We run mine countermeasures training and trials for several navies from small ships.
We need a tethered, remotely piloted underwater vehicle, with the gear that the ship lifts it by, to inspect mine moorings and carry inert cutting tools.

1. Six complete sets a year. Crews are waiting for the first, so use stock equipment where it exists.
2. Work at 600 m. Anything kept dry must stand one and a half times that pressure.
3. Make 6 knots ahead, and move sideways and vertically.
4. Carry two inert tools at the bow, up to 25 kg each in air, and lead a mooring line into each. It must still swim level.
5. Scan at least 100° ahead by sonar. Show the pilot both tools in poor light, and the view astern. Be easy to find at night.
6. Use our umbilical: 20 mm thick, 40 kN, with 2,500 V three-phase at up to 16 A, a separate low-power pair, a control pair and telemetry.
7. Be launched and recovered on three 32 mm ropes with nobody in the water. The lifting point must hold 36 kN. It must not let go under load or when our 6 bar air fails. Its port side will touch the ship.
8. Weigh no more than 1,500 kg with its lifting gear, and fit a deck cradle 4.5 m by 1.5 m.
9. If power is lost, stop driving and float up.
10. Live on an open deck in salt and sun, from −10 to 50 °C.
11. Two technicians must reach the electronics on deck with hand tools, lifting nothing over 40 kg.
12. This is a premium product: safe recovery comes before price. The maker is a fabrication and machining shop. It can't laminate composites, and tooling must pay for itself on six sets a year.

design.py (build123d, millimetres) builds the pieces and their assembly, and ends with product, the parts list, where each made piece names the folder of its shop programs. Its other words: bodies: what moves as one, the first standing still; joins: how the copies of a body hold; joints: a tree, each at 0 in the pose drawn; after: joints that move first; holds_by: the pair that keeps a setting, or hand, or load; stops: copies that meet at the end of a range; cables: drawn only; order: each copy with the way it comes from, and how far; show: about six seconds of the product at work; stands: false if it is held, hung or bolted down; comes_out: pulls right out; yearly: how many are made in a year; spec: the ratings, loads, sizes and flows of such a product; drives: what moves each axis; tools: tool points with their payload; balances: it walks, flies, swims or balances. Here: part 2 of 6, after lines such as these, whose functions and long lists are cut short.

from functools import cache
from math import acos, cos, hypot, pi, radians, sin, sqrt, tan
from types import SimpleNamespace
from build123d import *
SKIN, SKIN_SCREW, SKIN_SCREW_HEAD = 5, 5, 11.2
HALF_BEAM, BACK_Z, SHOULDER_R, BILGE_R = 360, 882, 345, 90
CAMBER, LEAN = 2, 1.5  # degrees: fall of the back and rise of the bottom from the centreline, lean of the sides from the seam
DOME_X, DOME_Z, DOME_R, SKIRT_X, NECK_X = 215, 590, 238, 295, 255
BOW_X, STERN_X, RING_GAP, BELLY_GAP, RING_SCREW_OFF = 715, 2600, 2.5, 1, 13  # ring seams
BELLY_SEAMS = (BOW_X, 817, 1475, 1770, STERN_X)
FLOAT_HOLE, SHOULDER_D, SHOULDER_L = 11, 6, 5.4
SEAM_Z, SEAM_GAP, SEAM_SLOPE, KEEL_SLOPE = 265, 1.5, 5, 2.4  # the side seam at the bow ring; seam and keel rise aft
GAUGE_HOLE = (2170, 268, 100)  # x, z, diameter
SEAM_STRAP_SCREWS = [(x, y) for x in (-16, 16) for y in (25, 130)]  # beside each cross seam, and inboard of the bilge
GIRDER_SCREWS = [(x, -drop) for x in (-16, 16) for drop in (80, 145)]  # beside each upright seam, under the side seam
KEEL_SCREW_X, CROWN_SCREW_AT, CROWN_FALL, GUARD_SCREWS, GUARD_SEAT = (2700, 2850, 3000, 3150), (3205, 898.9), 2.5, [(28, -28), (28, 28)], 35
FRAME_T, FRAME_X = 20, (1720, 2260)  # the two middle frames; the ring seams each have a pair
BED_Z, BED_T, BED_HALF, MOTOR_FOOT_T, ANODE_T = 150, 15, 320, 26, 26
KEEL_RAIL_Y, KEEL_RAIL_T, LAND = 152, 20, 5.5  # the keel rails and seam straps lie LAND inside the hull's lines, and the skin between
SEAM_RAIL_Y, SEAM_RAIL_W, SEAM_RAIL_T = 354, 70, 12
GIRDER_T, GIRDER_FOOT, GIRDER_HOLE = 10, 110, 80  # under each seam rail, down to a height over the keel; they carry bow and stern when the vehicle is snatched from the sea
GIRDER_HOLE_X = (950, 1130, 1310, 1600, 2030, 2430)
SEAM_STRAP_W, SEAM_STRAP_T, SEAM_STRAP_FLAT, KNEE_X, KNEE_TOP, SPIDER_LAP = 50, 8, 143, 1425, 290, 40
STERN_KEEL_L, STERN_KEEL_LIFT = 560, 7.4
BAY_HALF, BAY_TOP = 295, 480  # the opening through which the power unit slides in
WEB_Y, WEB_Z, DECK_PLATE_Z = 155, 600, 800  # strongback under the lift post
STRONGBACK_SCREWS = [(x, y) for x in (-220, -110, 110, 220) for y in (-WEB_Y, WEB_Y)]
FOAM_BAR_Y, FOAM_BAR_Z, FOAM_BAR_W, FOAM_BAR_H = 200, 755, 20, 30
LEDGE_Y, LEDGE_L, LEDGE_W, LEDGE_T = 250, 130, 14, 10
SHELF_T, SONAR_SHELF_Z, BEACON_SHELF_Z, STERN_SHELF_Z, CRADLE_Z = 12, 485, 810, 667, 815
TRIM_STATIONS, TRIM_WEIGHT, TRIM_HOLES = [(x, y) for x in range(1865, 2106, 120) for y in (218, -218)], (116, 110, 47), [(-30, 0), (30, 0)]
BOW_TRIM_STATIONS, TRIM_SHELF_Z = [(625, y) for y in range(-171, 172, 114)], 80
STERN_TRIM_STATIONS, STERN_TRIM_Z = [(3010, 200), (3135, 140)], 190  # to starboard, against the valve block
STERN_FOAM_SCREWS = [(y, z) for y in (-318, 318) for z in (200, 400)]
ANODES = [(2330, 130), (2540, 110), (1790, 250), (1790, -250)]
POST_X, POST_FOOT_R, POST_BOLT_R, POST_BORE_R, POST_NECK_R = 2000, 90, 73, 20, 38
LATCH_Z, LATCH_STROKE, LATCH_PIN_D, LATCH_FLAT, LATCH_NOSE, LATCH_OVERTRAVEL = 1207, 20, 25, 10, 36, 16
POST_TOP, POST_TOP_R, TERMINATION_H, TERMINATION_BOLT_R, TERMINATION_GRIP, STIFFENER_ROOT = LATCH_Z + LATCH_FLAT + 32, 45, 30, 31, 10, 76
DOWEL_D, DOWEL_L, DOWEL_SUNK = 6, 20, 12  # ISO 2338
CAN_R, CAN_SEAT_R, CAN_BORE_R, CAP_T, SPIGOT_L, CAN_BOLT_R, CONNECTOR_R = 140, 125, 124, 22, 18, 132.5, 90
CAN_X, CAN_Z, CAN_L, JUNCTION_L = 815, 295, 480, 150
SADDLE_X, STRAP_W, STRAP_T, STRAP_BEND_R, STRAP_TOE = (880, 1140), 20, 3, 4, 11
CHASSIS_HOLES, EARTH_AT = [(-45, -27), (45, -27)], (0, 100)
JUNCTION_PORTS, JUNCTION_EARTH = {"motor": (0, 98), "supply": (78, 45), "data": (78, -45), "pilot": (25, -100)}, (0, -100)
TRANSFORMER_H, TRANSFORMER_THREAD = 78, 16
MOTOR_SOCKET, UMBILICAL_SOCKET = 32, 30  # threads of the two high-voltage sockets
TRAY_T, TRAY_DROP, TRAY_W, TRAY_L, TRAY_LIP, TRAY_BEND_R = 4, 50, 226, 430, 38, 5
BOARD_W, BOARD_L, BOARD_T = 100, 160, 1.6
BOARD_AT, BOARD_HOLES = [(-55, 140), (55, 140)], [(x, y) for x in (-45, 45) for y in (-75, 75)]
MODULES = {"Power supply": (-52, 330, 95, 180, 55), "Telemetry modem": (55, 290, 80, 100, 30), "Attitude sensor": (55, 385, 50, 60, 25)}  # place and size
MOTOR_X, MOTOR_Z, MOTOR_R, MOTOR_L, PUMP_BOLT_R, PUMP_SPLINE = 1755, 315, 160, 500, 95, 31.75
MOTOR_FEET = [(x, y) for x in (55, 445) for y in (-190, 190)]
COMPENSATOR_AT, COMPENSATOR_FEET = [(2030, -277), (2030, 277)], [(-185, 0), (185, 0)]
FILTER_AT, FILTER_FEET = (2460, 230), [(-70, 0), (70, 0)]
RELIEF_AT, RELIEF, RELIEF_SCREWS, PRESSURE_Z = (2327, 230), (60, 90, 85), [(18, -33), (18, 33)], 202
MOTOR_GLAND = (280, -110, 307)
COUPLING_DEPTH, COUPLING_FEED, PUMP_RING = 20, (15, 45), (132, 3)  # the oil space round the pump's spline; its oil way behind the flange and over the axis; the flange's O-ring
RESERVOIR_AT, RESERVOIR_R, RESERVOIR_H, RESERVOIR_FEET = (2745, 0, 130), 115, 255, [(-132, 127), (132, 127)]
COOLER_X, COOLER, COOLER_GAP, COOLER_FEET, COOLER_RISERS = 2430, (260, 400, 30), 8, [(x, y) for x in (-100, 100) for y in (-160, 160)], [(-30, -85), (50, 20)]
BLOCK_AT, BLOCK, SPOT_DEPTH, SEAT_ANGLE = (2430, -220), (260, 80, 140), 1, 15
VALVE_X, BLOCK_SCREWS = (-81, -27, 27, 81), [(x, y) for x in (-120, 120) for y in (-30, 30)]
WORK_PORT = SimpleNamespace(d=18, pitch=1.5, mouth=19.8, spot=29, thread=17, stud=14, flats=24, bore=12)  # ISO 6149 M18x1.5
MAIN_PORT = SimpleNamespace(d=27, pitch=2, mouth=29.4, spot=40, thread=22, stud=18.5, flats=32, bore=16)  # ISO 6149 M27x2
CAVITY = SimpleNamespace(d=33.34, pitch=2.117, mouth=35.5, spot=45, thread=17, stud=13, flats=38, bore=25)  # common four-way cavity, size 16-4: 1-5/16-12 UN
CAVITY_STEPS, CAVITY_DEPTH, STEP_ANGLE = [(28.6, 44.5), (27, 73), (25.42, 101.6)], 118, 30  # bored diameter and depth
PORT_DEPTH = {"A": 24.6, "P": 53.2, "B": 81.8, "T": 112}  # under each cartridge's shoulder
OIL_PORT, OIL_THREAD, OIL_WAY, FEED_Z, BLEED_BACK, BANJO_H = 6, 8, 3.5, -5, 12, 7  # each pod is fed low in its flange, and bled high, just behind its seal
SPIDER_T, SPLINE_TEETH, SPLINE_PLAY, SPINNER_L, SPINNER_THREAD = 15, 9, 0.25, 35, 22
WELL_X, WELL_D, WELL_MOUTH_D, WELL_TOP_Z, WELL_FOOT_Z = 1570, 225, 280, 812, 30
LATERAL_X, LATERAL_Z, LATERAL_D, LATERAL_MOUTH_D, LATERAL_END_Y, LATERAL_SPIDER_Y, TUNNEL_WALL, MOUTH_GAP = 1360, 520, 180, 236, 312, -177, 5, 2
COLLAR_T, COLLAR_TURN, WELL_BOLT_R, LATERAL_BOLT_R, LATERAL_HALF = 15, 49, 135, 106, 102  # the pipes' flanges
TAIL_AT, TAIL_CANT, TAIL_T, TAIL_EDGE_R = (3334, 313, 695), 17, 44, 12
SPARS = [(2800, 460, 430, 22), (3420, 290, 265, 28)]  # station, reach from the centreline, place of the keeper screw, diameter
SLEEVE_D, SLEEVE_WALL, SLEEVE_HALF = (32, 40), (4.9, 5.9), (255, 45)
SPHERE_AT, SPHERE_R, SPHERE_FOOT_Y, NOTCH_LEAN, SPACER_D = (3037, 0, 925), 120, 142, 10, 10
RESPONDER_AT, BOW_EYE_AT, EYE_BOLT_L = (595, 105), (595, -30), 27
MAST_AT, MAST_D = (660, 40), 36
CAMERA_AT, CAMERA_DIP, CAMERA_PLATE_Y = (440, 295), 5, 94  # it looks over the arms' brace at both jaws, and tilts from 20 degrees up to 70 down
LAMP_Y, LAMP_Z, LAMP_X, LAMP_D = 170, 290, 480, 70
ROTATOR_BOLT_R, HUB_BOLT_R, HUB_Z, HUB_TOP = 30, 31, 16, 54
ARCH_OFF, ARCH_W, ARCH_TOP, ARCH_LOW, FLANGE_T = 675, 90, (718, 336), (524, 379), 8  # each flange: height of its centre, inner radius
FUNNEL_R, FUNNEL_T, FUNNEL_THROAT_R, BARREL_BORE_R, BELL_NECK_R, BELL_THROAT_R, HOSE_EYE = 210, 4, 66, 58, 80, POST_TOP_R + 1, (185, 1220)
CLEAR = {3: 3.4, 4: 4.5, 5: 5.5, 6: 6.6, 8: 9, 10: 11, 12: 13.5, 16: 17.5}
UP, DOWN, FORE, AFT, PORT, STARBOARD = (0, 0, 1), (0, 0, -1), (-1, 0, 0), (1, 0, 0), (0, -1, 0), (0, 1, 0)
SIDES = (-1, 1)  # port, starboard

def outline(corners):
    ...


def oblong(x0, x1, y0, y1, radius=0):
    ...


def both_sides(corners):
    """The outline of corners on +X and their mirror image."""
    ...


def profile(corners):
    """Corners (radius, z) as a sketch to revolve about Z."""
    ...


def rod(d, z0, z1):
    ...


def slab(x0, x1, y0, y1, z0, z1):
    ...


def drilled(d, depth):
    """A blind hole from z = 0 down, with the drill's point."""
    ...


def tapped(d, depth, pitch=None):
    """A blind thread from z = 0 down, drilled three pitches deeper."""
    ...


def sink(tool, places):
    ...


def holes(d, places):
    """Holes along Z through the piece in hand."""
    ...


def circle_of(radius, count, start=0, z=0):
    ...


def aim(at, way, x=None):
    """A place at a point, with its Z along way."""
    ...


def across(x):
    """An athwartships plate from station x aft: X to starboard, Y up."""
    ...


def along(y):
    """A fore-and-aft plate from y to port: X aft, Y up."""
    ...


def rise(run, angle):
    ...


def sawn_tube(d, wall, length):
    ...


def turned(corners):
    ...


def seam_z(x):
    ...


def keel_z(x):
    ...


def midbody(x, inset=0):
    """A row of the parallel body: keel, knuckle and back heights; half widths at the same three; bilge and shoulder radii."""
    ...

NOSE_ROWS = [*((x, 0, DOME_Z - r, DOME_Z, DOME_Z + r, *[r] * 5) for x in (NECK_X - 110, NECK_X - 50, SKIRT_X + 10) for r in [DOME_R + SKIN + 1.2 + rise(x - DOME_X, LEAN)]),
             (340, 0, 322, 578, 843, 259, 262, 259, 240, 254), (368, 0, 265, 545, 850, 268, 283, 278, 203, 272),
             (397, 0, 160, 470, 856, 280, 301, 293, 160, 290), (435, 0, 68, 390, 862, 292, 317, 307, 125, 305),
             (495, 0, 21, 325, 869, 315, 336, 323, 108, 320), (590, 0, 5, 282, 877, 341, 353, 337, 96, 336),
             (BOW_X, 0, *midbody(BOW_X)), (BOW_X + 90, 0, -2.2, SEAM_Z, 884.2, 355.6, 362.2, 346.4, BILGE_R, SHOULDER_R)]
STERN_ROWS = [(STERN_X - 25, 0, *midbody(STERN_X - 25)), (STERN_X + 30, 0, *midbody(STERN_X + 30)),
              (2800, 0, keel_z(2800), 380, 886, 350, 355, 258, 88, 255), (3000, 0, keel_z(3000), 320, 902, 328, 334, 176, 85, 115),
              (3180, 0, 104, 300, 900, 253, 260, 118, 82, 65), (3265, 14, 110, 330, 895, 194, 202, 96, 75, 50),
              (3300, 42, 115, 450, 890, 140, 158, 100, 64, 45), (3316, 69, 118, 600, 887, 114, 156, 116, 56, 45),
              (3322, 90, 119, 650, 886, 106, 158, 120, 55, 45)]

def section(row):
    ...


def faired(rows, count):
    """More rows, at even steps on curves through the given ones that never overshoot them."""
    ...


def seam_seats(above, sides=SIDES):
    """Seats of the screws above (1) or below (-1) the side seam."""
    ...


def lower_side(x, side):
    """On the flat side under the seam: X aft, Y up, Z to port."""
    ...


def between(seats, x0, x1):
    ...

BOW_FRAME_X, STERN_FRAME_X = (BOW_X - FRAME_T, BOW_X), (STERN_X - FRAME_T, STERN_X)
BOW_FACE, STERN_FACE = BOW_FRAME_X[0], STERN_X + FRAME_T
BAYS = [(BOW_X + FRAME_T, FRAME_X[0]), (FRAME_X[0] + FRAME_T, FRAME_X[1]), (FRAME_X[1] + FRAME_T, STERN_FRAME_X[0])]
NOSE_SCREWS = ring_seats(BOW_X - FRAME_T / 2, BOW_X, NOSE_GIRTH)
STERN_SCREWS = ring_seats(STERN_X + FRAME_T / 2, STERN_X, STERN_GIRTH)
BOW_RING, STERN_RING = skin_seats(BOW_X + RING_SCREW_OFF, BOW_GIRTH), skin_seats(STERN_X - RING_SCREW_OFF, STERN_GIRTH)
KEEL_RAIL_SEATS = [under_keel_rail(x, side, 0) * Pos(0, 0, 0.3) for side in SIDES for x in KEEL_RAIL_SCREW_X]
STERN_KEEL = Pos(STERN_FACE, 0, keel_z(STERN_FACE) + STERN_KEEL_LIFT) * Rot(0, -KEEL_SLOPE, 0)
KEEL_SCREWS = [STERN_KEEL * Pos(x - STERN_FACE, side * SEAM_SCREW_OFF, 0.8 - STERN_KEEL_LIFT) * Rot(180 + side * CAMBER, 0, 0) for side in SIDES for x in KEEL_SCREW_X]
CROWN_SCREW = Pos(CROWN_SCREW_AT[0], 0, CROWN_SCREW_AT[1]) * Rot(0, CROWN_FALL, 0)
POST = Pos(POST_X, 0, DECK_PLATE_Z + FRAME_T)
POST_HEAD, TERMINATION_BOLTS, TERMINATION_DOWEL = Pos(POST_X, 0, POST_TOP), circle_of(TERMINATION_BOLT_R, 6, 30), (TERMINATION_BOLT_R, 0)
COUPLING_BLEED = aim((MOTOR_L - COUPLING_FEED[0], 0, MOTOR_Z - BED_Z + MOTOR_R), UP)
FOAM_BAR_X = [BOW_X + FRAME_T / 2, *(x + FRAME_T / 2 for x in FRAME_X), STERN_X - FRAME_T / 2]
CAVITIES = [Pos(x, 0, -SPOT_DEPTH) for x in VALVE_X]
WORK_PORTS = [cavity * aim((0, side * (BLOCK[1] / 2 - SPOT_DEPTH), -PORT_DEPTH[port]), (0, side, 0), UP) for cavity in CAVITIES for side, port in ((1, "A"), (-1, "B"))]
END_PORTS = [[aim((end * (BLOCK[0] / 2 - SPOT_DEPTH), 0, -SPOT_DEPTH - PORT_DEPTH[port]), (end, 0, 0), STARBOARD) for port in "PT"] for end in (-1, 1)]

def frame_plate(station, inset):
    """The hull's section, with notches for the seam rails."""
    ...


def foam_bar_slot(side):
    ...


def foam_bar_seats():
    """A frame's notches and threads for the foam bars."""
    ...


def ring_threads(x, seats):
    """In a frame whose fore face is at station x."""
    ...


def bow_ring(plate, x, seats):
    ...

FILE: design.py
def make_nose_frame():
    """A little smaller than the bow frame behind it, since the nose tapers over it; the seam rails don't reach it."""
    return bow_ring(section(midbody(BOW_X + FRAME_T / 2, SKIN + 1.6)), BOW_FRAME_X[0], NOSE_SCREWS)


def make_bow_frame():
    with BuildPart() as part:
        add(bow_ring(frame_plate(BOW_X + FRAME_T, 0.4), BOW_FRAME_X[1], BOW_RING))
        foam_bar_seats()
    return part.part


def middle_frame(x):
    """Notched for the side girders, which run through it."""
    seam, foot, inside = seam_z(x + FRAME_T), keel_z(x) + GIRDER_FOOT - 0.3, HALF_BEAM - SHOULDER_L - GIRDER_T - 0.05
    notch = [(inside - rise(seam - foot, LEAN), foot), (HALF_BEAM, foot), (HALF_BEAM, seam - SEAM_RAIL_W / 2), (inside - rise(SEAM_RAIL_W / 2, LEAN), seam - SEAM_RAIL_W / 2)]
    with BuildPart() as part:
        extrude(frame_plate(x + FRAME_T, 0.3), FRAME_T)
        for side in SIDES:
            extrude(outline([(side * y, z) for y, z in notch]), FRAME_T, mode=Mode.SUBTRACT)
        foam_bar_seats()
        extrude(oblong(-BAY_HALF, BAY_HALF, BED_Z, BAY_TOP, 40), FRAME_T, mode=Mode.SUBTRACT)
        extrude(oblong(-120, 120, 550, 780, 40), FRAME_T, mode=Mode.SUBTRACT)
    return part.part


def make_well_frame():
    return middle_frame(FRAME_X[0])


def make_pump_frame():
    return middle_frame(FRAME_X[1])


def stern_ring(station, inset, x, seats):
    with BuildPart() as part:
        extrude(frame_plate(station, inset), FRAME_T)
        extrude(oblong(-BAY_HALF, BAY_HALF, BED_Z, BAY_TOP, 40), FRAME_T, mode=Mode.SUBTRACT)
        holes(110, [(side * y, z) for side in SIDES for y, z in ((95, 765), (75, 580), (200, 570))])
        holes(CLEAR[10], STERN_FOAM_SCREWS)
        ring_threads(x, seats)
    return part.part


def make_stern_frame():
    with BuildPart() as part:
        add(stern_ring(STERN_X, 0.4, STERN_FRAME_X[0], STERN_RING))
        foam_bar_seats()
    return part.part


def make_tail_frame():
    """A little smaller than the stern frame before it, since the stern tapers over it."""
    with BuildPart() as part:
        add(stern_ring(STERN_X + FRAME_T / 4, 1.2, STERN_FRAME_X[1], STERN_SCREWS))
        holes(10, RESERVOIR_FEET)
    return part.part


def seam_rail_place(side):
    middle = (BOW_X + STERN_X) / 2
    return Pos(middle, side * SEAM_RAIL_Y, seam_z(middle)) * Rot(0, -SEAM_SLOPE, 0) * Rot(-90 * side, 0, 0)


def make_seam_rail():
    """Flat bar behind the side seam; the back and the belly panels screw to it."""
    half = (STERN_X - BOW_X) / 2 - 2
    with BuildPart() as part:
        extrude(oblong(-half, half, -SEAM_RAIL_W / 2, SEAM_RAIL_W / 2), -SEAM_RAIL_T)
        sink(rod(SKIN_SCREW, -25, 0), [seam_rail_place(1).inverse() * seat for above in SIDES for seat in seam_seats(above, (1,))])
    return part.part


def girder_place(side):
    return lower_side(BOW_X, side) * Pos(0, 0, side * (SHOULDER_L + GIRDER_T / 2))


def make_side_girder():
    """One plate from the bow frame to the stern frame, welded under a seam rail. X aft and Y up from the side seam at the bow ring."""
    x0, x1, under_rail = BAYS[0][0] + 0.1, BAYS[2][1] - 0.1, SEAM_RAIL_W / 2 / cos(radians(SEAM_SLOPE)) + 0.45
    top, foot = (lambda x: seam_z(x) - SEAM_Z - under_rail), (lambda x: keel_z(x) + GIRDER_FOOT - SEAM_Z)
    with BuildPart() as part:
        extrude(outline([(x - BOW_X, edge(x)) for x, edge in ((x0, foot), (x1, foot), (x1, top), (x0, top))]), GIRDER_T / 2, both=True)
        holes(GIRDER_HOLE, [(x - BOW_X, (top(x) + foot(x)) / 2 + 8) for x in GIRDER_HOLE_X])
        holes(GIRDER_HOLE, [(x - BOW_X, GAUGE_HOLE[1] - SEAM_Z) for x in (GAUGE_HOLE[0], 2 * COMPENSATOR_AT[1][0] - GAUGE_HOLE[0])])  # for either compensator's gauge
        holes(SKIN_SCREW, [(x - BOW_X + off, seam_z(x) - SEAM_Z + drop) for x in BELLY_SEAMS[1:-1] for off, drop in GIRDER_SCREWS])
    return part.part


SEAM_STRAP_ARC, SEAM_STRAP_RISE = 90 - CAMBER - LEAN, 13


def make_seam_strap():
    """Backs a cross seam of the belly, from the keel rail round the bilge to the girder. The bottom runs along -X from the bilge's axis, Z."""
    outer, t = BILGE_R - LAND, SEAM_STRAP_T
    with BuildPart() as part:
        with BuildSketch():
            add(oblong(-SEAM_STRAP_FLAT, 0, -outer, t - outer))
            add(Rot(0, 0, SEAM_STRAP_ARC) * oblong(0, SEAM_STRAP_RISE, -outer, t - outer))
        extrude(amount=SEAM_STRAP_W / 2, both=True)
        add(rolled_flange(outer - t, -90, SEAM_STRAP_ARC, SEAM_STRAP_W, t))
        sink(rod(SKIN_SCREW, -t - 1, 1), [aim((-inboard, -outer, off), PORT) for off, inboard in SEAM_STRAP_SCREWS])
    return part.part


def make_stern_keel():
    """Flat bar behind the stern's bottom seam; both halves screw to it."""
    start, half = rise(SHELF_T, KEEL_SLOPE), SEAM_RAIL_W / 2
    with BuildPart() as part:
        extrude(outline([(start, -half), (STERN_KEEL_L, -half, 10), (STERN_KEEL_L, half, 10), (start, half)]), SHELF_T)
        sink(rod(SKIN_SCREW, -25, 0), [STERN_KEEL.inverse() * seat for seat in KEEL_SCREWS])
    return part.part


def make_trim_shelf():
    """Carries the bow's trim weights, which come off when tools go on."""
    with BuildPart() as part:
        extrude(outline([(565, -228, 20), (BOW_FACE, -228), (BOW_FACE, 228), (565, 228, 20)]), BED_T)
        holes(8, [spot for at in BOW_TRIM_STATIONS for spot in on_bed(at, TRIM_HOLES)])
    return part.part


def keel_rail(bay, top):
    """A plate on edge that reaches down to the belly, which screws to it; it is notched over the seam straps. X aft, Y up."""
    (x0, x1), half = bay, SEAM_STRAP_W / 2 + 5.5

    def foot(x, lift=0):
        return x, keel_z(x) + rise(KEEL_RAIL_Y, CAMBER) + LAND + 0.05 + lift

    with BuildPart() as part:
        with BuildSketch():
            add(outline([foot(x0), foot(x1), (x1, top), (x0, top)]))
            for x in BELLY_SEAMS[1:-1]:
                add(outline([foot(x - half, -5), foot(x + half, -5), foot(x + half, SEAM_STRAP_T + 0.4), foot(x - half, SEAM_STRAP_T + 0.4)]), mode=Mode.SUBTRACT)
        extrude(amount=KEEL_RAIL_T / 2, both=True)
        sink(tapped(SKIN_SCREW, 14), [along(KEEL_RAIL_Y).inverse() * seat * Pos(0, 0, -LAND - 0.3) for seat in between(KEEL_RAIL_SEATS, x0, x1) if seat.position.Y > 0])
    return part.part


def make_fore_keel_rail():
    return keel_rail(BAYS[0], BED_Z)


def make_mid_keel_rail():
    return keel_rail(BAYS[1], BED_Z - BED_T)


def make_spider_knee():
    """Takes the lateral thruster's push from its spider to both keel rails. X to starboard, Y up."""
    port, inner, foot = LATERAL_SPIDER_Y + SPIDER_T, KEEL_RAIL_Y - KEEL_RAIL_T / 2, BED_Z - SPIDER_LAP
    with BuildPart() as part:
        extrude(outline([(port, KNEE_TOP), (port, BED_Z), (-inner, BED_Z), (-inner, foot), (inner, foot), (inner, BED_Z), (port + 20, KNEE_TOP)]), SHELF_T)
    return part.part


def make_foam_ledge():
    with BuildPart() as part:
        Box(LEDGE_W, LEDGE_L, LEDGE_T, align=(Align.CENTER, Align.CENTER, Align.MIN))
    return part.part


def make_foam_bar():
    """Holds down the floats under the back; it lifts out once the back is off."""
    with BuildPart() as part:
        extrude(oblong(BOW_X + 1, STERN_X - 1, -FOAM_BAR_W / 2, FOAM_BAR_W / 2), FOAM_BAR_H)
        holes(CLEAR[6], [(x, 0) for x in FOAM_BAR_X])
    return part.part


def on_bed(at, feet):
    return [(at[0] + x, at[1] + y) for x, y in feet]


def make_motor_bed():
    with BuildPart() as part:
        extrude(oblong(*BAYS[1], -BED_HALF, BED_HALF), BED_T)
        extrude(oblong(BAYS[1][0] + 60, BAYS[1][1] - 60, -130, 130, 60), BED_T, mode=Mode.SUBTRACT)
        holes(12, on_bed((MOTOR_X, 0), MOTOR_FEET))
        holes(8, [spot for at in COMPENSATOR_AT for spot in on_bed(at, COMPENSATOR_FEET)] + ANODES[2:])
        holes(8, [spot for at in TRIM_STATIONS for spot in on_bed(at, TRIM_HOLES)])
    return part.part


def make_valve_bed():
    with BuildPart() as part:
        extrude(oblong(*BAYS[2], -BED_HALF, BED_HALF), BED_T)
        extrude(oblong(BAYS[2][0] + 50, BAYS[2][1] - 50, -130, 60, 50), BED_T, mode=Mode.SUBTRACT)
        holes(8, on_bed(BLOCK_AT, BLOCK_SCREWS) + on_bed(FILTER_AT, FILTER_FEET) + on_bed(RELIEF_AT, RELIEF_SCREWS) + on_bed((COOLER_X, 0), COOLER_FEET) + ANODES[:2])
    return part.part


def make_strongback_web():
    half = (BAYS[1][1] - BAYS[1][0]) / 2
    with BuildPart() as part:
        extrude(oblong(-half, half, WEB_Z, DECK_PLATE_Z), FRAME_T)
        holes(80, [(x, WEB_Z + 90) for x in (-160, 0, 160)])
        sink(tapped(10, 25), [aim((x, DECK_PLATE_Z, FRAME_T / 2), (0, 1, 0)) for x, y in STRONGBACK_SCREWS if y > 0])
    return part.part


def make_strongback_plate():
    """Carries the lift post on top and the junction can beneath."""
    half = (BAYS[1][1] - BAYS[1][0]) / 2 - 2
    with BuildPart() as part:
        extrude(oblong(-half, half, -WEB_Y - 13, WEB_Y + 13, 10), FRAME_T)
        holes(50, [(0, 0)])
        holes(CLEAR[10], STRONGBACK_SCREWS)
        holes(12, circle_of(POST_BOLT_R, 6))
        holes(CLEAR[6], circle_of(CAN_BOLT_R, 8, 22.5))
    return part.part


def rotator_holes(at, turn=0):
    holes(24, [at])
    holes(CLEAR[6], [Pos(*at) * spot for spot in circle_of(ROTATOR_BOLT_R, 4, 45 + turn)])


def make_sonar_shelf():
    with BuildPart() as part:
        extrude(outline([(DOME_X - 55, -55, 40), (BOW_FACE, -130), (BOW_FACE, 130), (DOME_X - 55, 55, 40)]), SHELF_T)
        rotator_holes((DOME_X, 0))
        holes(60, [(400, 0), (580, 0)])
    return part.part


def make_camera_plate():
    """Hangs under the sonar shelf, which it also stiffens."""
    x, z = CAMERA_AT
    with BuildPart() as part:
        extrude(outline([(BOW_FACE, SONAR_SHELF_Z), (x - 30, SONAR_SHELF_Z), (x - 46, z - 46, 40), (x + 40, z - 46, 40), (BOW_FACE, 400)]), SHELF_T)
        rotator_holes(CAMERA_AT, CAMERA_DIP)
    return part.part


def make_beacon_shelf():
    with BuildPart() as part:
        extrude(outline([(545, -70, 20), (BOW_FACE, -70), (BOW_FACE, 138), (545, 138, 20)]), FRAME_T)
        holes(16, [BOW_EYE_AT, RESPONDER_AT, MAST_AT])
    return part.part


def make_lamp_stalk():
    length = BOW_FACE - LAMP_X
    with BuildPart() as part:
        Cylinder(12.5, length, align=(Align.CENTER, Align.CENTER, Align.MIN))
        sink(tapped(12, 22), [(0, 0, length)])
    return part.part


def make_stern_shelf():
    """Carries the tailplanes' spars; the thruster hoses rise through it."""
    with BuildPart() as part:
        extrude(Rot(0, 0, -90) * both_sides([(290, STERN_FACE), (260, 2810), (105, 3300), (62, 3400), (30, 3440)]), SHELF_T)
        for side in SIDES:
            extrude(oblong(2830, 2960, *sorted((side * 30, side * 170)), 25), SHELF_T, mode=Mode.SUBTRACT)
    return part.part


def make_stern_web():
    """Rises to the skin's centre seam under the handling frame's aft arch, and again at the crown screw."""
    floor, x, spar, land = STERN_SHELF_Z + SHELF_T, SPHERE_AT[0], SPARS[0][0], BACK_Z - SKIN - 1
    seat, fall = CROWN_SCREW * Pos(0, 0, -SHOULDER_L - 0.2), rise(10, CROWN_FALL)
    horn, _, crown = seat.position
    with BuildPart() as part:
        extrude(outline([(STERN_FACE, floor), (spar - 20, floor), (spar - 20, floor + 36), (spar + 20, floor + 36), (spar + 20, floor), (3395, floor), (3395, floor + 25),
                         (horn + 25, 780, 15), (horn + 10, crown - fall), (horn - 10, crown + fall), (horn - 25, CRADLE_Z, 10),
                         (x + 70, CRADLE_Z), (x + 50, CRADLE_Z - 55, 20), (x - 50, CRADLE_Z - 55, 20), (x - 70, CRADLE_Z), (x - 110, CRADLE_Z),
                         (POST_X + ARCH_OFF + ARCH_W / 2 + 10, land), (STERN_FACE, land)]), SHELF_T)
        sink(tapped(SKIN_SCREW, 14), [along(SHELF_T / 2).inverse() * seat])
    return part.part


def spar(reach, screw_y, d):
    with BuildPart() as part:
        Cylinder(d / 2, 2 * reach)
        sink(rod(8, -20, 20), [aim((0, 0, side * screw_y), (0, 1, 0)) for side in SIDES])
    return part.part


def make_fore_spar():
    return spar(*SPARS[0][1:])


def make_aft_spar():
    return spar(*SPARS[1][1:])


def make_fore_sleeve():
    """Welded to the shelf; the spar, of cold-drawn stainless bar, is bonded in it, and the epoxy keeps the two metals apart."""
    return sawn_tube(SLEEVE_D[0], SLEEVE_WALL[0], 2 * SLEEVE_HALF[0])


def make_aft_sleeve():
    """Lies on the shelf by a flat; X is up."""
    with BuildPart() as part:
        add(sawn_tube(SLEEVE_D[1], SLEEVE_WALL[1], 2 * SLEEVE_HALF[1]))
        split(bisect_by=Plane.YZ.offset(STERN_SHELF_Z + SHELF_T - TAIL_AT[2]))
    return part.part


def make_sphere_cradle():
    with BuildPart() as part:
        extrude(Rot(0, 0, 90) * both_sides([(40, -105, 30), (SPHERE_FOOT_Y + 14, -22, 15), (SPHERE_FOOT_Y + 14, 22, 15), (40, 105, 30)]), SHELF_T)
        holes(150, [(0, 0)])
        holes(6, [(0, side * SPHERE_FOOT_Y) for side in SIDES])
    return part.part


def make_sphere_cushion():
    with BuildPart() as part:
        with BuildSketch():
            Circle(98)
            Circle(76, mode=Mode.SUBTRACT)
        extrude(amount=6)
    return part.part


def make_lift_post():
    """Hollow for the umbilical's termination, which is bolted and dowelled to its head; the latch pins close under the head. The chamfer at its foot takes the weld, dressed flush."""
    latch, top, bore = LATCH_Z - POST.position.Z, POST_TOP - POST.position.Z, POST_BORE_R
    neck, head, land = latch - LATCH_PIN_D / 2 - LATCH_OVERTRAVEL, latch + LATCH_FLAT, BARREL_BORE_R - 1
    with BuildPart() as part:
        revolve(profile([(bore, 0), (40, 0), (45, 5), (45, neck - 60, 10), (land, neck - 45), (land, neck), (POST_NECK_R, neck), (POST_NECK_R, head), (land - 1, head), (land - 1, head + 10),
                         (POST_TOP_R, top), (bore + 2, top), (bore, top - 4)]), Axis.Z)
        sink(tapped(8, 18), over(Pos(), top, TERMINATION_BOLTS))
        sink(drilled(DOWEL_D, DOWEL_SUNK + 2), [(*TERMINATION_DOWEL, top)])
    return part.part


def make_post_foot():
    with BuildPart() as part:
        Cylinder(POST_FOOT_R, FRAME_T, align=(Align.CENTER, Align.CENTER, Align.MIN))
        holes(90.4, [(0, 0)])
        holes(CLEAR[12], circle_of(POST_BOLT_R, 6))
    return part.part


# ================================================================ buoyancy: syntactic foam, bought from its caster
# With the trim weights the vehicle is 5 to 10 kg light in sea water and floats level, its lift 50 mm above its weight.
# A tool of 25 kg in air has its own float, as all stores that are let go under water do, and weighs 7.9 kg in the sea. For two such, the four bow weights
# are unscrewed through the opening in the nose's floor (24 kg and 30 kg m in the sea). The motor bed's stations are for other water
# The floats are chamfered where weld beads lie and shimmed between the frames; both are left off
FOAM_DENSITY = 385  # kg/m3: the 24 lb/ft3 grade
FOAM_HALF, FOAM_FLOOR, BOW_FOAM_L, NOSE_FOAM_X, WELL_FOAM_TOP = 339, 440, 504, (410, 470, 540, 670), 335
FOAM_BLOCKS = {name: [(*x, *sorted(side * v for v in y), *z) for side in sides] for name, x, y, z, sides in (
    ("Chin foam", (450, BOW_FACE), (160, 300), (330, 485), SIDES), ("Keel foam", (850, 1420), (-142, 142), (42, 132), (1,)), ("Bilge foam", (1802, FRAME_X[1]), (-140, 140), (76, 135), (1,)),
    ("Motor foam", (1756, 2244), (190, FOAM_HALF), (385, FOAM_FLOOR), (1,)), ("Flank foam", (BAYS[0][0] + BOW_FOAM_L, FRAME_X[0]), (181, LATERAL_END_Y - 3), (WELL_FOAM_TOP, 428), (1,)))}
FOAM_NUTS = {10: [across(STERN_FACE) * Pos(y, z) for y, z in STERN_FOAM_SCREWS], 8: [Pos(*spot, STERN_TRIM_Z) for at in STERN_TRIM_STATIONS for spot in on_bed(at, TRIM_HOLES)]}
STRONGBACK_FOAM_STEPS, STRONGBACK_FOAM_HALF = [(148, 490), (70, 570)], 144  # each step's distance from the lift post, and its floor


def foam_module(shape, window, length, bars=SIDES):
    with BuildPart() as part:
        with BuildSketch():
            add(shape)
            add(window, mode=Mode.INTERSECT)
            for side in bars:
                add(foam_bar_slot(side), mode=Mode.SUBTRACT)
        extrude(amount=length)
    return part.part


def back_foam(y0, floor, length, bars=SIDES):
    return foam_module(section(midbody(BOW_X, SKIN + 3)), oblong(y0, FOAM_HALF, floor, BACK_Z), length, bars)


def make_bow_foam():
    """One of two halves that saddle the electronics can, each light enough to lift out by hand. It is grooved over the can's straps from both ends, so that it fits either side."""
    window = oblong(0, FOAM_HALF, FOAM_FLOOR, BACK_Z) + oblong(0, 179, CAN_Z, FOAM_FLOOR) - Pos(0, CAN_Z) * Circle(CAN_R + STRAP_T + 3)
    straps, half = [x + STRAP_W / 2 - BAYS[0][0] for x in SADDLE_X], STRAP_W / 2 + 3
    with BuildPart() as part:
        add(foam_module(section(midbody(BOW_X, SKIN + 3)), window, BOW_FOAM_L, (1,)))
        sink(rod(2 * (CAN_STRAP[0] + STRAP_T + 3), -half, half), [(0, CAN_Z, z) for run in straps for z in (run, BOW_FOAM_L - run)])
    return part.part


def make_crown_foam():
    """Lies on the two spiders, bridges the lateral tunnel and wraps the well; its flanks let the back fairing's mouths pass, and a land bears the skin under the handling frame's fore arch."""
    start, land = BAYS[0][0] + BOW_FOAM_L, POST_X - ARCH_OFF - ARCH_W / 2 - 5
    with BuildPart() as part:
        add(across(start) * back_foam(-FOAM_HALF, FOAM_FLOOR, BAYS[0][1] - start))
        add(across(land) * foam_module(section(midbody(land, SKIN + 0.3)), oblong(-400, 400, 780, BACK_Z), ARCH_W + 10))
        add([slab(start, LATERAL_X + LATERAL_HALF + 3, -400, 400, 0, LATERAL_Z + LATERAL_HALF), slab(start, BAYS[0][1], -143, 143, 0, BAY_TOP + SPIDER_T),
             slab(start, WELL_X + 121, -121, 121, 0, BAY_TOP + SPIDER_T + COLLAR_T + 9)], mode=Mode.SUBTRACT)
        add([slab(start, LATERAL_X + 120, *sorted((side * (LATERAL_END_Y - 3), side * 400)), 0, BACK_Z) for side in SIDES], mode=Mode.SUBTRACT)
        sink(turned([(0, 0), (WELL_D / 2 + 2, 0), (WELL_D / 2 + 2, WELL_TOP_Z - 5), (WELL_MOUTH_D / 2 + 2, WELL_TOP_Z + 16), (WELL_MOUTH_D / 2 + 2, 900), (0, 900)]), [(WELL_X, 0)])
    return part.part


def make_leg_foam():
    return foam_module(section(midbody(BAYS[0][0] + BOW_FOAM_L, SKIN + 3)), oblong(181, FOAM_HALF, 0, FOAM_FLOOR), BOW_FOAM_L, ())


def make_well_foam():
    """Grooved over a seam strap."""
    length, groove = BAYS[0][1] - BAYS[0][0] - BOW_FOAM_L, SEAM_STRAP_W + 30
    with BuildPart() as part:
        add(foam_module(section(midbody(BAYS[0][1], SKIN + 3)), oblong(181, FOAM_HALF, 0, WELL_FOAM_TOP), length, ()))
        extrude(Pos(0, 0, (length - groove) / 2) * (oblong(0, HALF_BEAM, 0, BED_Z) - section(midbody(BAYS[0][1], LAND + SEAM_STRAP_T + 2))), groove, dir=UP, mode=Mode.SUBTRACT)
    return part.part


def make_side_foam():
    """Stepped at both ends, where it lies on the ledges."""
    length = BAYS[1][1] - BAYS[1][0]
    with BuildPart() as part:
        add(back_foam(170, FOAM_FLOOR, length, (1,)))
        add([slab(0, HALF_BEAM, 0, BAY_TOP + LEDGE_T, z, z + LEDGE_W + 1) for z in (0, length - LEDGE_W - 1)], mode=Mode.SUBTRACT)
    return part.part


def make_strongback_foam():
    """Lies between the strongback's webs and reaches round the junction can; x = 0 is the lift post's axis."""
    with BuildPart() as part:
        for start, floor in STRONGBACK_FOAM_STEPS:
            add(slab(start, FRAME_X[1] - POST_X, -STRONGBACK_FOAM_HALF, STRONGBACK_FOAM_HALF, floor, DECK_PLATE_Z - 2))
        sink(rod(2 * (CAN_R + 4), 0, DECK_PLATE_Z), [(0, 0)])
    return part.part


def make_aft_foam():
    return back_foam(-FOAM_HALF, BAY_TOP + LEDGE_T, BAYS[2][1] - BAYS[2][0])


def tapered_section(rows, x, inset):
    low, knuckle, top, *widths, bilge, shoulder = min(faired(rows, 400), key=lambda row: abs(row[0] - x))[2:]
    return section((low + inset, knuckle, top - inset, *(w - inset for w in widths), bilge - inset, shoulder - inset))


@cache
def stern_room():
    sections = [across(x) * tapered_section(STERN_ROWS, x, 12) for x in (STERN_FACE, *range(2720, 3300, 100))]
    return loft([*sections, across(3395) * section((160, 520, 860, 55, 92, 70, 30, 30))], ruled=True)


def make_stern_foam():
    """Fills the stern under its shelf, but for the hoses' trench, the reservoir and two trim pockets. It is screwed to the stern frames by cast-in nuts, and slides off aft to let the power unit out."""
    x, _, floor = RESERVOIR_AT
    with BuildPart() as part:
        add(stern_room())
        split(bisect_by=Plane.XY.offset(STERN_SHELF_Z), keep=Keep.BOTTOM)
        extrude(along(138) * outline([(STERN_X, 330), (2950, 470), (2950, 700), (STERN_X, 700)]), 276, mode=Mode.SUBTRACT)
        extrude(Pos(0, 0, floor - 20) * oblong(x - 300, x + RESERVOIR_R + 4, -RESERVOIR_R - 4, RESERVOIR_R + 4, 115), 400, mode=Mode.SUBTRACT)
        add([slab(STERN_X, STERN_FACE + 28, -155, 155, 0, 155), slab(STERN_X, STERN_FACE + STERN_KEEL_L + 5, -40, 40, 0, 127)], mode=Mode.SUBTRACT)
        sink(rod(10, 0, 40), FOAM_NUTS[10])
        sink(slab(-60, 60, -57, 57, 0, STERN_TRIM_Z), STERN_TRIM_STATIONS)
        sink(rod(8, 0, 40), FOAM_NUTS[8])
    return part.part


def quarter_foam(side):
    """On the stern shelf, clear of the web, the spar and hoses, the sphere's cradle and its cable. A land bears the skin under the handling frame's aft arch."""
    x, under_cradle, arch = SPHERE_AT[0], CRADLE_Z - 5, POST_X + ARCH_OFF
    land = loft([across(arch + off) * tapered_section(STERN_ROWS, arch + off, SKIN + 2.2) for off in (-ARCH_W / 2, 0, ARCH_W / 2 - 5)], ruled=True) & slab(STERN_X, 2800, -400, 400, 780, 900)
    with BuildPart() as part:
        add(stern_room())
        add(land)
        add(slab(STERN_FACE, 3340, *sorted((side * 10, side * 400)), STERN_SHELF_Z + SHELF_T, 900), mode=Mode.INTERSECT)
        add([slab(SPARS[0][0] - 25, x - 15, -400, 400, 0, TAIL_AT[2] + 22), slab(x - 130, x + 130, -400, 400, under_cradle, 900)], mode=Mode.SUBTRACT)
        add(slab(2835, x + 60, -65, 65, 0, under_cradle), mode=Mode.SUBTRACT)
    return part.part


def make_port_quarter_foam():
    return quarter_foam(-1)


def make_starboard_quarter_foam():
    return quarter_foam(1)


def make_nose_foam():
    """Stepped down under the flasher to port."""
    floor = SONAR_SHELF_Z + SHELF_T
    with BuildPart() as part:
        loft([across(x) * tapered_section(NOSE_ROWS, x, 12) for x in NOSE_FOAM_X], ruled=True)
        extrude(across(NOSE_FOAM_X[0]) * outline([(-400, floor), (400, floor), (400, 770), (-70, 770), (-70, 660), (-400, 660)]), 300, mode=Mode.INTERSECT)
    return part.part


def foam_block(name):
    x0, x1, y0, y1, z0, z1 = FOAM_BLOCKS[name][0]
    with BuildPart() as part:
        Box(x1 - x0, y1 - y0, z1 - z0, align=Align.MIN)
    return part.part


def make_trim_weight():
    """Hangs under the bow's trim shelf, the motor bed or the stern's float; weights are moved or left off to suit the tools or other water."""
    length, width, height = TRIM_WEIGHT
    with BuildPart() as part:
        extrude(oblong(-length / 2, length / 2, -width / 2, width / 2, 8), -height)
        holes(CLEAR[8], TRIM_HOLES)
    return part.part


# ================================================================ pressure cans and electronics
def can_tube(length):
    with BuildPart() as part:
        end = [(CAN_R, 0), (CAN_SEAT_R + 1, 0), (CAN_SEAT_R, 3), (CAN_SEAT_R, SPIGOT_L + 2), (CAN_BORE_R, SPIGOT_L + 4)]
        revolve(profile([*end, *((r, length - z) for r, z in end[::-1])]), Axis.Z)
        for face in (Rot(0, 180, 0), Pos(0, 0, length)):
            sink(tapped(6, 16), [face * spot for spot in circle_of(CAN_BOLT_R, 8, 22.5)])
    return part.part


def make_electronics_tube():
    return can_tube(CAN_L)


def make_junction_tube():
    return can_tube(JUNCTION_L)

def cap_blank():
    """Flange and spigot, with the groove for a 5 mm O-ring."""
    spigot, groove = CAN_SEAT_R - 0.05, CAN_SEAT_R - 4
    revolve(profile([(0, -SPIGOT_L), (spigot - 1, -SPIGOT_L), (spigot, 1 - SPIGOT_L), (spigot, -13), (groove, -13), (groove, -6.5), (spigot, -6.5), (spigot, 0),
                     (CAN_R, 0), (CAN_R, CAP_T - 1), (CAN_R - 1, CAP_T), (0, CAP_T)]), Axis.Z)
    holes(CLEAR[6], circle_of(CAN_BOLT_R, 8, 22.5))


def make_end_cap():
    with BuildPart() as part:
        cap_blank()
        holes(16, circle_of(CONNECTOR_R, 6))
        sink(tapped(6, 14), [aim((x, y, -SPIGOT_L), DOWN) for x, y in (*CHASSIS_HOLES, EARTH_AT)])
    return part.part


def make_junction_cap():
    """The motor's socket has a thread of its own, so no other connector takes its place."""
    with BuildPart() as part:
        cap_blank()
        holes(MOTOR_SOCKET, [JUNCTION_PORTS["motor"]])
        holes(16, [JUNCTION_PORTS[name] for name in ("supply", "data", "pilot")])
        sink(tapped(6, 14), [aim((*JUNCTION_EARTH, -SPIGOT_L), DOWN)])
        sink(tapped(8, TRANSFORMER_THREAD), [aim((0, 0, -SPIGOT_L), DOWN)])
    return part.part


def make_junction_lid():
    with BuildPart() as part:
        cap_blank()
        holes(UMBILICAL_SOCKET, [(0, 0)])
    return part.part


def make_can_saddle():
    top, half = CAN_Z - 40, CAN_R + 36
    with BuildPart() as part:
        extrude(both_sides([(116, BED_Z - 15), (116, BED_Z), (half, BED_Z), (half, top)]), FRAME_T)
        holes(2 * CAN_R, [(0, CAN_Z)])
        extrude(oblong(-CAN_R, CAN_R, top - 12, top), FRAME_T, mode=Mode.SUBTRACT)
        sink(tapped(8, 20), [aim((side * (CAN_R + 22), top, FRAME_T / 2), (0, 1, 0)) for side in SIDES])
    return part.part


LINER_T, LINER_SQUEEZE, LINER_ARC = 3, 0.4, (5, 170)
CAN_LINER_R, CAN_LINER_T = CAN_R - LINER_SQUEEZE, 5
# radius, drop to the feet, their distance and hole; the can's straps stop 1 mm short of the saddles, so that their screws draw them tight
CAN_STRAP, SPHERE_STRAP = (CAN_LINER_R + CAN_LINER_T, 39, CAN_R + 22, CLEAR[8]), (SPHERE_R + LINER_T - LINER_SQUEEZE, 24, SPHERE_FOOT_Y, CLEAR[6])


def strap(radius, drop, foot_at, hole):
    """A band rolled over a round body, with a foot at each end; Z is the body's axis."""
    t, toe = STRAP_T, foot_at + STRAP_TOE
    half = [(radius, -drop, t + STRAP_BEND_R), (toe, -drop), (toe, t - drop), (radius + t, t - drop, STRAP_BEND_R), (radius + t, radius + t, radius + t)]
    with BuildPart() as part:
        extrude(both_sides([(radius, radius, radius), *half]), STRAP_W)
        sink(rod(hole, -1, t + 1), [aim((side * foot_at, -drop, STRAP_W / 2), (0, 1, 0)) for side in SIDES])
    return part.part


def make_can_strap():
    return strap(*CAN_STRAP)


def make_can_liner():
    """Rubber of 40 Shore A, bonded in the strap. It keeps its grip as the can shrinks at depth, and parts the steel from the anodising"""
    return rolled_flange(CAN_LINER_R, *LINER_ARC, STRAP_W, CAN_LINER_T)


def make_sphere_strap():
    return strap(*SPHERE_STRAP)


def make_sphere_liner():
    """Rubber between the strap and the glass"""
    return rolled_flange(SPHERE_R, *LINER_ARC, STRAP_W, LINER_T)


def make_strap_spacer():
    """Stands on the cradle and bears the strap's foot, above the skin."""
    return sawn_tube(SPACER_D, 1.5, SPHERE_AT[2] - SPHERE_STRAP[1] - CRADLE_Z - SHELF_T)


def module_holes(name):
    x, y, _, length, _ = MODULES[name]
    return [(x, y + end * (length / 2 - 12)) for end in (-1, 1)]


def make_electronics_tray():
    """Slides on the can's bore; its lip screws to the front cap."""
    t = TRAY_T
    with BuildPart() as part:
        extrude(across(-TRAY_W / 2) * outline([(0, 0, t + TRAY_BEND_R), (TRAY_L, 0), (TRAY_L, t), (t, t, TRAY_BEND_R), (t, TRAY_LIP), (0, TRAY_LIP)]), TRAY_W)
        sink(rod(CLEAR[6], -1, t + 1), [aim((x, 0, y + TRAY_DROP), (0, 1, 0)) for x, y in CHASSIS_HOLES])
        holes(24, [(0, 35)])
        holes(4.2, [spot for at in BOARD_AT for spot in on_bed(at, BOARD_HOLES)])
        holes(CLEAR[4], [spot for name in MODULES for spot in module_holes(name)])
    return part.part


def make_node_board():
    """A controller with an RS-485 port and eight fused high-side 24 V outputs, and a thermistor input."""
    with BuildPart() as part:
        extrude(oblong(-BOARD_W / 2, BOARD_W / 2, -BOARD_L / 2, BOARD_L / 2), BOARD_T)
        holes(3.2, BOARD_HOLES)
    return part.part


def module(name):
    x, y, width, length, height = MODULES[name]
    with BuildPart() as part:
        extrude(oblong(-width / 2, width / 2, -length / 2, length / 2, 4), height)
        sink(rod(4, 0, 10), [(a - x, b - y) for a, b in module_holes(name)])
    return part.part


def make_power_supply():
    return module("Power supply")


def make_telemetry_modem():
    return module("Telemetry modem")


def make_attitude_sensor():
    return module("Attitude sensor")


def make_transformer():
    """A toroid whose eye is potted round one fixing hole."""
    return turned([(CLEAR[8] / 2, 0), (76, 0), (76, TRANSFORMER_H, 12), (CLEAR[8] / 2, TRANSFORMER_H)])


def fitting(thread, reach, flats, height, stem, stem_l):
    with BuildPart() as part:
        with BuildSketch():
            RegularPolygon(flats / 2, 6, major_radius=False)
        extrude(amount=height)
        add(rod(thread, -reach, 0))
        add(rod(stem, height, height + stem_l))
    return part.part


def make_connector():
    return fitting(16, 20, 22, 10, 19, 32)


def make_supply_connector():
    return fitting(16, 20, 27, 10, 25, 32)


def high_voltage_socket(thread, height, stem, stem_l):
    """Its insulator carries the conductors right through the cap, and on into the can."""
    with BuildPart() as part:
        add(fitting(thread, 30, 41, height, stem, stem_l))
        add(rod(thread - 6, -CAP_T - SPIGOT_L - 12, -30))
    return part.part


def make_motor_socket():
    return high_voltage_socket(MOTOR_SOCKET, 12, 36, 25)


def make_motor_plug():
    """A right-angle plug on the motor's lead, with its coupling nut; z = 0 is the socket's shoulder."""
    with BuildPart() as part:
        revolve(profile([(18, 16), (25, 16), (25, 42), (21, 44), (21, 78, 10), (0, 78), (0, 37), (18, 37)]), Axis.Z)
        add(aim((0, 0, 60), FORE) * rod(28, 0, 45))
    return part.part


def make_umbilical_socket():
    return high_voltage_socket(UMBILICAL_SOCKET, 16, 28, 34)


def make_umbilical_termination():
    """The umbilical's strength member is potted in it. Its flange gives the pull to the post by six screws and the twist by a dowel, holds the plug home, and is the nose of the post's lead-in."""
    foot, top, body = 2, POST_TOP - POST.position.Z, POST_BORE_R - 0.2
    with BuildPart() as part:
        revolve(profile([(0, 30), (14.05, 30), (14.05, foot), (body - 1, foot), (body, foot + 3), (body, top), (POST_TOP_R, top), (30, top + TERMINATION_H), (0, top + TERMINATION_H)]), Axis.Z)
        sink(rod(CLEAR[8], 0, TERMINATION_GRIP) + rod(14, TERMINATION_GRIP, TERMINATION_H), over(Pos(), top, TERMINATION_BOLTS))
        sink(rod(DOWEL_D + 0.05, 0, DOWEL_L - DOWEL_SUNK + 2), [(*TERMINATION_DOWEL, top)])
    return part.part


def make_bend_stiffener():
    """The root of the polyurethane taper that is moulded on the termination; its bending length is drawn with the umbilical."""
    return turned([(0, TERMINATION_H), (23, TERMINATION_H), (20, STIFFENER_ROOT), (0, STIFFENER_ROOT)])


def make_anode():
    with BuildPart() as part:
        revolve(profile([(4.5, 0), (34, 0), (30, ANODE_T, 5), (4.5, ANODE_T)]), Axis.Z)
    return part.part


# ================================================================ hydraulic plant
def make_pump_motor():
    """An O-ring in its flange shuts the sea out of the coupling, which stands in the compensator's oil and is bled at the top."""
    axis, floor, groove = aim((0, 0, MOTOR_Z - BED_Z), AFT, STARBOARD), MOTOR_L - COUPLING_DEPTH, PUMP_RING[0] / 2
    with BuildPart() as part:
        revolve(axis * profile([(0, 0), (MOTOR_R, 0, 25), (MOTOR_R, MOTOR_L, 6), (groove + 4, MOTOR_L), (groove + 4, MOTOR_L - 2.3), (groove, MOTOR_L - 2.3), (groove, MOTOR_L),
                                (62.5, MOTOR_L), (62.5, floor), (28.03, floor), (28.03, MOTOR_L - 80),
                                (32.1, MOTOR_L - 80), (32.1, MOTOR_L - 86.1), (0, MOTOR_L - 86.1)]), Axis((0, 0, MOTOR_Z - BED_Z), AFT))
        for x in {x for x, _ in MOTOR_FEET}:
            extrude(across(x - 30) * both_sides([(212, 0), (212, MOTOR_FOOT_T), (165, MOTOR_FOOT_T), (130, 90)]), 60)
        extrude(Pos(*MOTOR_GLAND) * Pos(0, 0, 20) * oblong(-70, 0, -24, 24, 8), -80)  # terminal box
        sink(rod(CLEAR[12], -1, 30), MOTOR_FEET)
        sink(rod(12, -30, 0), [axis * spot for spot in circle_of(PUMP_BOLT_R, 4, 45, MOTOR_L)])
        sink(rod(5, 35, MOTOR_R), [aim((MOTOR_L - COUPLING_FEED[0], 0, MOTOR_Z - BED_Z + COUPLING_FEED[1]), STARBOARD)])
        sink(rod(OIL_PORT, -OIL_THREAD, 1) + rod(OIL_WAY, 50 - MOTOR_R, 0), [COUPLING_BLEED])
    return part.part


def make_pump_motor_shaft():
    """Hollow and splined for the pump; z = 0 is the motor's flange."""
    with BuildPart() as part:
        revolve(profile([(0, -86.05), (32, -86.05), (32, -80.05), (28, -80.05), (28, -11), (0, -11)]), Axis.Z)
        extrude(spline(PUMP_SPLINE + SPLINE_PLAY), -58, mode=Mode.SUBTRACT)
    return part.part


def make_pump_shaft():
    with BuildPart() as part:
        revolve(profile([(0, -9), (17.5, -9), (17.5, 40.05), (21, 40.05), (21, 46.05), (0, 46.05)]), Axis.Z)
        extrude(spline(PUMP_SPLINE), -56)  # SAE C shaft
    return part.part


def make_pump():
    with BuildPart() as part:
        extrude(oblong(-85, 85, -85, 85, 16), 20)
        add(rod(124.9, -9, 0))
        extrude(oblong(-75, 75, -75, 75, 58), 210)
        extrude(Pos(0, 0, 110) * oblong(-30, 30, 70, 105, 6), 90)  # pressure compensator
        revolve(profile([(0, -9), (17.53, -9), (17.53, 40), (21.1, 40), (21.1, 46.1), (0, 46.1)]), Axis.Z, mode=Mode.SUBTRACT)
        holes(CLEAR[12], circle_of(PUMP_BOLT_R, 4, 45))
    return part.part


def make_compensator():
    """A spring and diaphragm keep the oil above sea pressure; its level gauge faces the hull's side."""
    height = GAUGE_HOLE[1] - BED_Z
    with BuildPart() as part:
        revolve(aim((0, 0, height), AFT, STARBOARD) * profile([(0, -165), (62, -165, 10), (62, 178, 10), (0, 178)]), Axis((0, 0, height), AFT))
        extrude(oblong(-200, 200, -25, 25, 10), 10)
        extrude(oblong(-140, 140, -20, 20), height - 50)
        add(aim((GAUGE_HOLE[0] - COMPENSATOR_AT[0][0], 0, height), PORT) * rod(56, 0, 70))
        sink(rod(CLEAR[8], -1, 12), COMPENSATOR_FEET)
    return part.part


def make_oil_filter():
    with BuildPart() as part:
        extrude(oblong(-85, 85, -45, 45, 12), 10)
        revolve(profile([(0, 0), (55, 0), (55, 90), (46, 94), (46, 290, 30), (0, 290)]), Axis.Z)
        sink(rod(CLEAR[8], -1, 12), FILTER_FEET)
    return part.part


def make_relief_valve():
    """In the pump's line, before the filter: oil passes from its inboard face to its aft one, and the excess leaves by its top. Its locked adjuster points outboard."""
    length, width, height = RELIEF
    with BuildPart() as part:
        extrude(oblong(-length / 2, length / 2, -width / 2, width / 2, 3), height)
        with BuildSketch(Plane(aim((-8, width / 2, PRESSURE_Z - BED_Z), STARBOARD))):
            RegularPolygon(14, 6, major_radius=False)
        extrude(amount=16)
        add(aim((-8, width / 2, PRESSURE_Z - BED_Z), STARBOARD) * rod(16, 16, 42))
        holes(CLEAR[8], RELIEF_SCREWS)
    return part.part


def make_reservoir():
    """A spring and a rolling diaphragm hold the return oil above sea pressure; z = 0 is its bottom."""
    x, _, z = RESERVOIR_AT
    with BuildPart() as part:
        revolve(profile([(0, 0), (RESERVOIR_R, 0, 8), (RESERVOIR_R, RESERVOIR_H, 15), (0, RESERVOIR_H)]), Axis.Z)
        extrude(across(STERN_FACE - x) * oblong(-150, 150, 105 - z, BED_Z - z, 8), SHELF_T)
        add(slab(STERN_FACE - x, -50, -60, 60, -15, BED_Z - z))
        sink(rod(CLEAR[10], -1, SHELF_T + 1), [across(STERN_FACE - x) * Pos(a, b - z) for a, b in RESERVOIR_FEET])
    return part.part


def make_oil_cooler():
    """Finned tubes, washed by the sea through the belly's slots; z = 0 is the top of its feet, and its risers pass through the valve bed."""
    length, width, height = COOLER
    with BuildPart() as part:
        extrude(Pos(0, 0, -COOLER_GAP) * oblong(-length / 2, length / 2, -width / 2, width / 2, 10), -height)
        with Locations(*[(0, y) for y in range(-135, 136, 15) if all(abs(y - b) > 24 for _, b in COOLER_RISERS)]):
            add(slab(25 - length / 2, length / 2 - 25, -4, 4, -50, 0), mode=Mode.SUBTRACT)
        with Locations(*COOLER_FEET):
            add(rod(22, -COOLER_GAP, 0))
        with Locations(*COOLER_RISERS):
            add(rod(40, -COOLER_GAP, 62))
        holes(CLEAR[8], COOLER_FEET)
    return part.part


def seat_depth(port):
    return (port.mouth - port.d) / 2 / tan(radians(SEAT_ANGLE))


def port_mouth(port):
    """Spot face, O-ring seat and thread, from z = 0 down."""
    return [(0, 3), (port.spot / 2, 3), (port.spot / 2, 0), (port.mouth / 2, 0), (port.d / 2, -seat_depth(port)), (port.d / 2, -port.thread)]


def tap_drill(port):
    """Diameter and depth."""
    return round(2 * (port.d - port.pitch)) / 2, port.thread + 2 * port.pitch


def port_hole(port):
    core, foot = tap_drill(port)
    return Solid.revolve(profile([*port_mouth(port), (core / 2, -port.thread), (core / 2, -foot), (0, -foot - 0.3 * core)]), 360, Axis.Z)


def cavity_hole():
    """Each land's bore is smaller than the one above and has a lead-in, so no seal passes a cross hole under squeeze."""
    core, foot = tap_drill(CAVITY)
    wall = [(core / 2, -CAVITY.thread), (core / 2, -foot), (CAVITY_STEPS[0][0] / 2, -foot)]
    for (d, depth), (smaller, _) in zip(CAVITY_STEPS, CAVITY_STEPS[1:]):
        wall += [(d / 2, -depth), (smaller / 2, -depth - (d - smaller) / 2 / tan(radians(STEP_ANGLE)))]
    nose, depth = CAVITY_STEPS[-1]
    return Solid.revolve(profile([*port_mouth(CAVITY), *wall, (nose / 2, -depth), (CAVITY.bore / 2, -depth), (CAVITY.bore / 2, -CAVITY_DEPTH), (0, -CAVITY_DEPTH - 0.3 * CAVITY.bore)]), 360, Axis.Z)


def make_valve_block():
    """Pressure and tank galleries cross four cartridge cavities; each cavity has a work port to either side."""
    length, width, height = BLOCK
    with BuildPart() as part:
        Box(length, width, height, align=(Align.CENTER, Align.CENTER, Align.MAX))
        sink(cavity_hole(), CAVITIES)
        sink(port_hole(WORK_PORT), WORK_PORTS)
        sink(port_hole(MAIN_PORT), END_PORTS[0] + END_PORTS[1])
        sink(rod(WORK_PORT.bore, SPOT_DEPTH - width / 2, 0), WORK_PORTS)
        sink(rod(MAIN_PORT.bore, -length, 0), END_PORTS[0])
        holes(CLEAR[8], BLOCK_SCREWS)
    return part.part


def make_cartridge_valve():
    """Oil runs round its waists to the next cartridge, and under its nose to the tank. The O-ring and back-up rings of each land are drawn as one with it"""
    with BuildPart() as part:
        add(fitting(CAVITY.d, CAVITY.stud, CAVITY.flats, 12, 44, 88))
        for (d, depth), port in zip(CAVITY_STEPS, "APB"):
            add(rod(d - 0.04, 2 - depth, -CAVITY.stud))
        for port in "APB":
            add(Pos(0, 0, -PORT_DEPTH[port] - 7) * sawn_tube(30, 7, 14), mode=Mode.SUBTRACT)
    return part.part
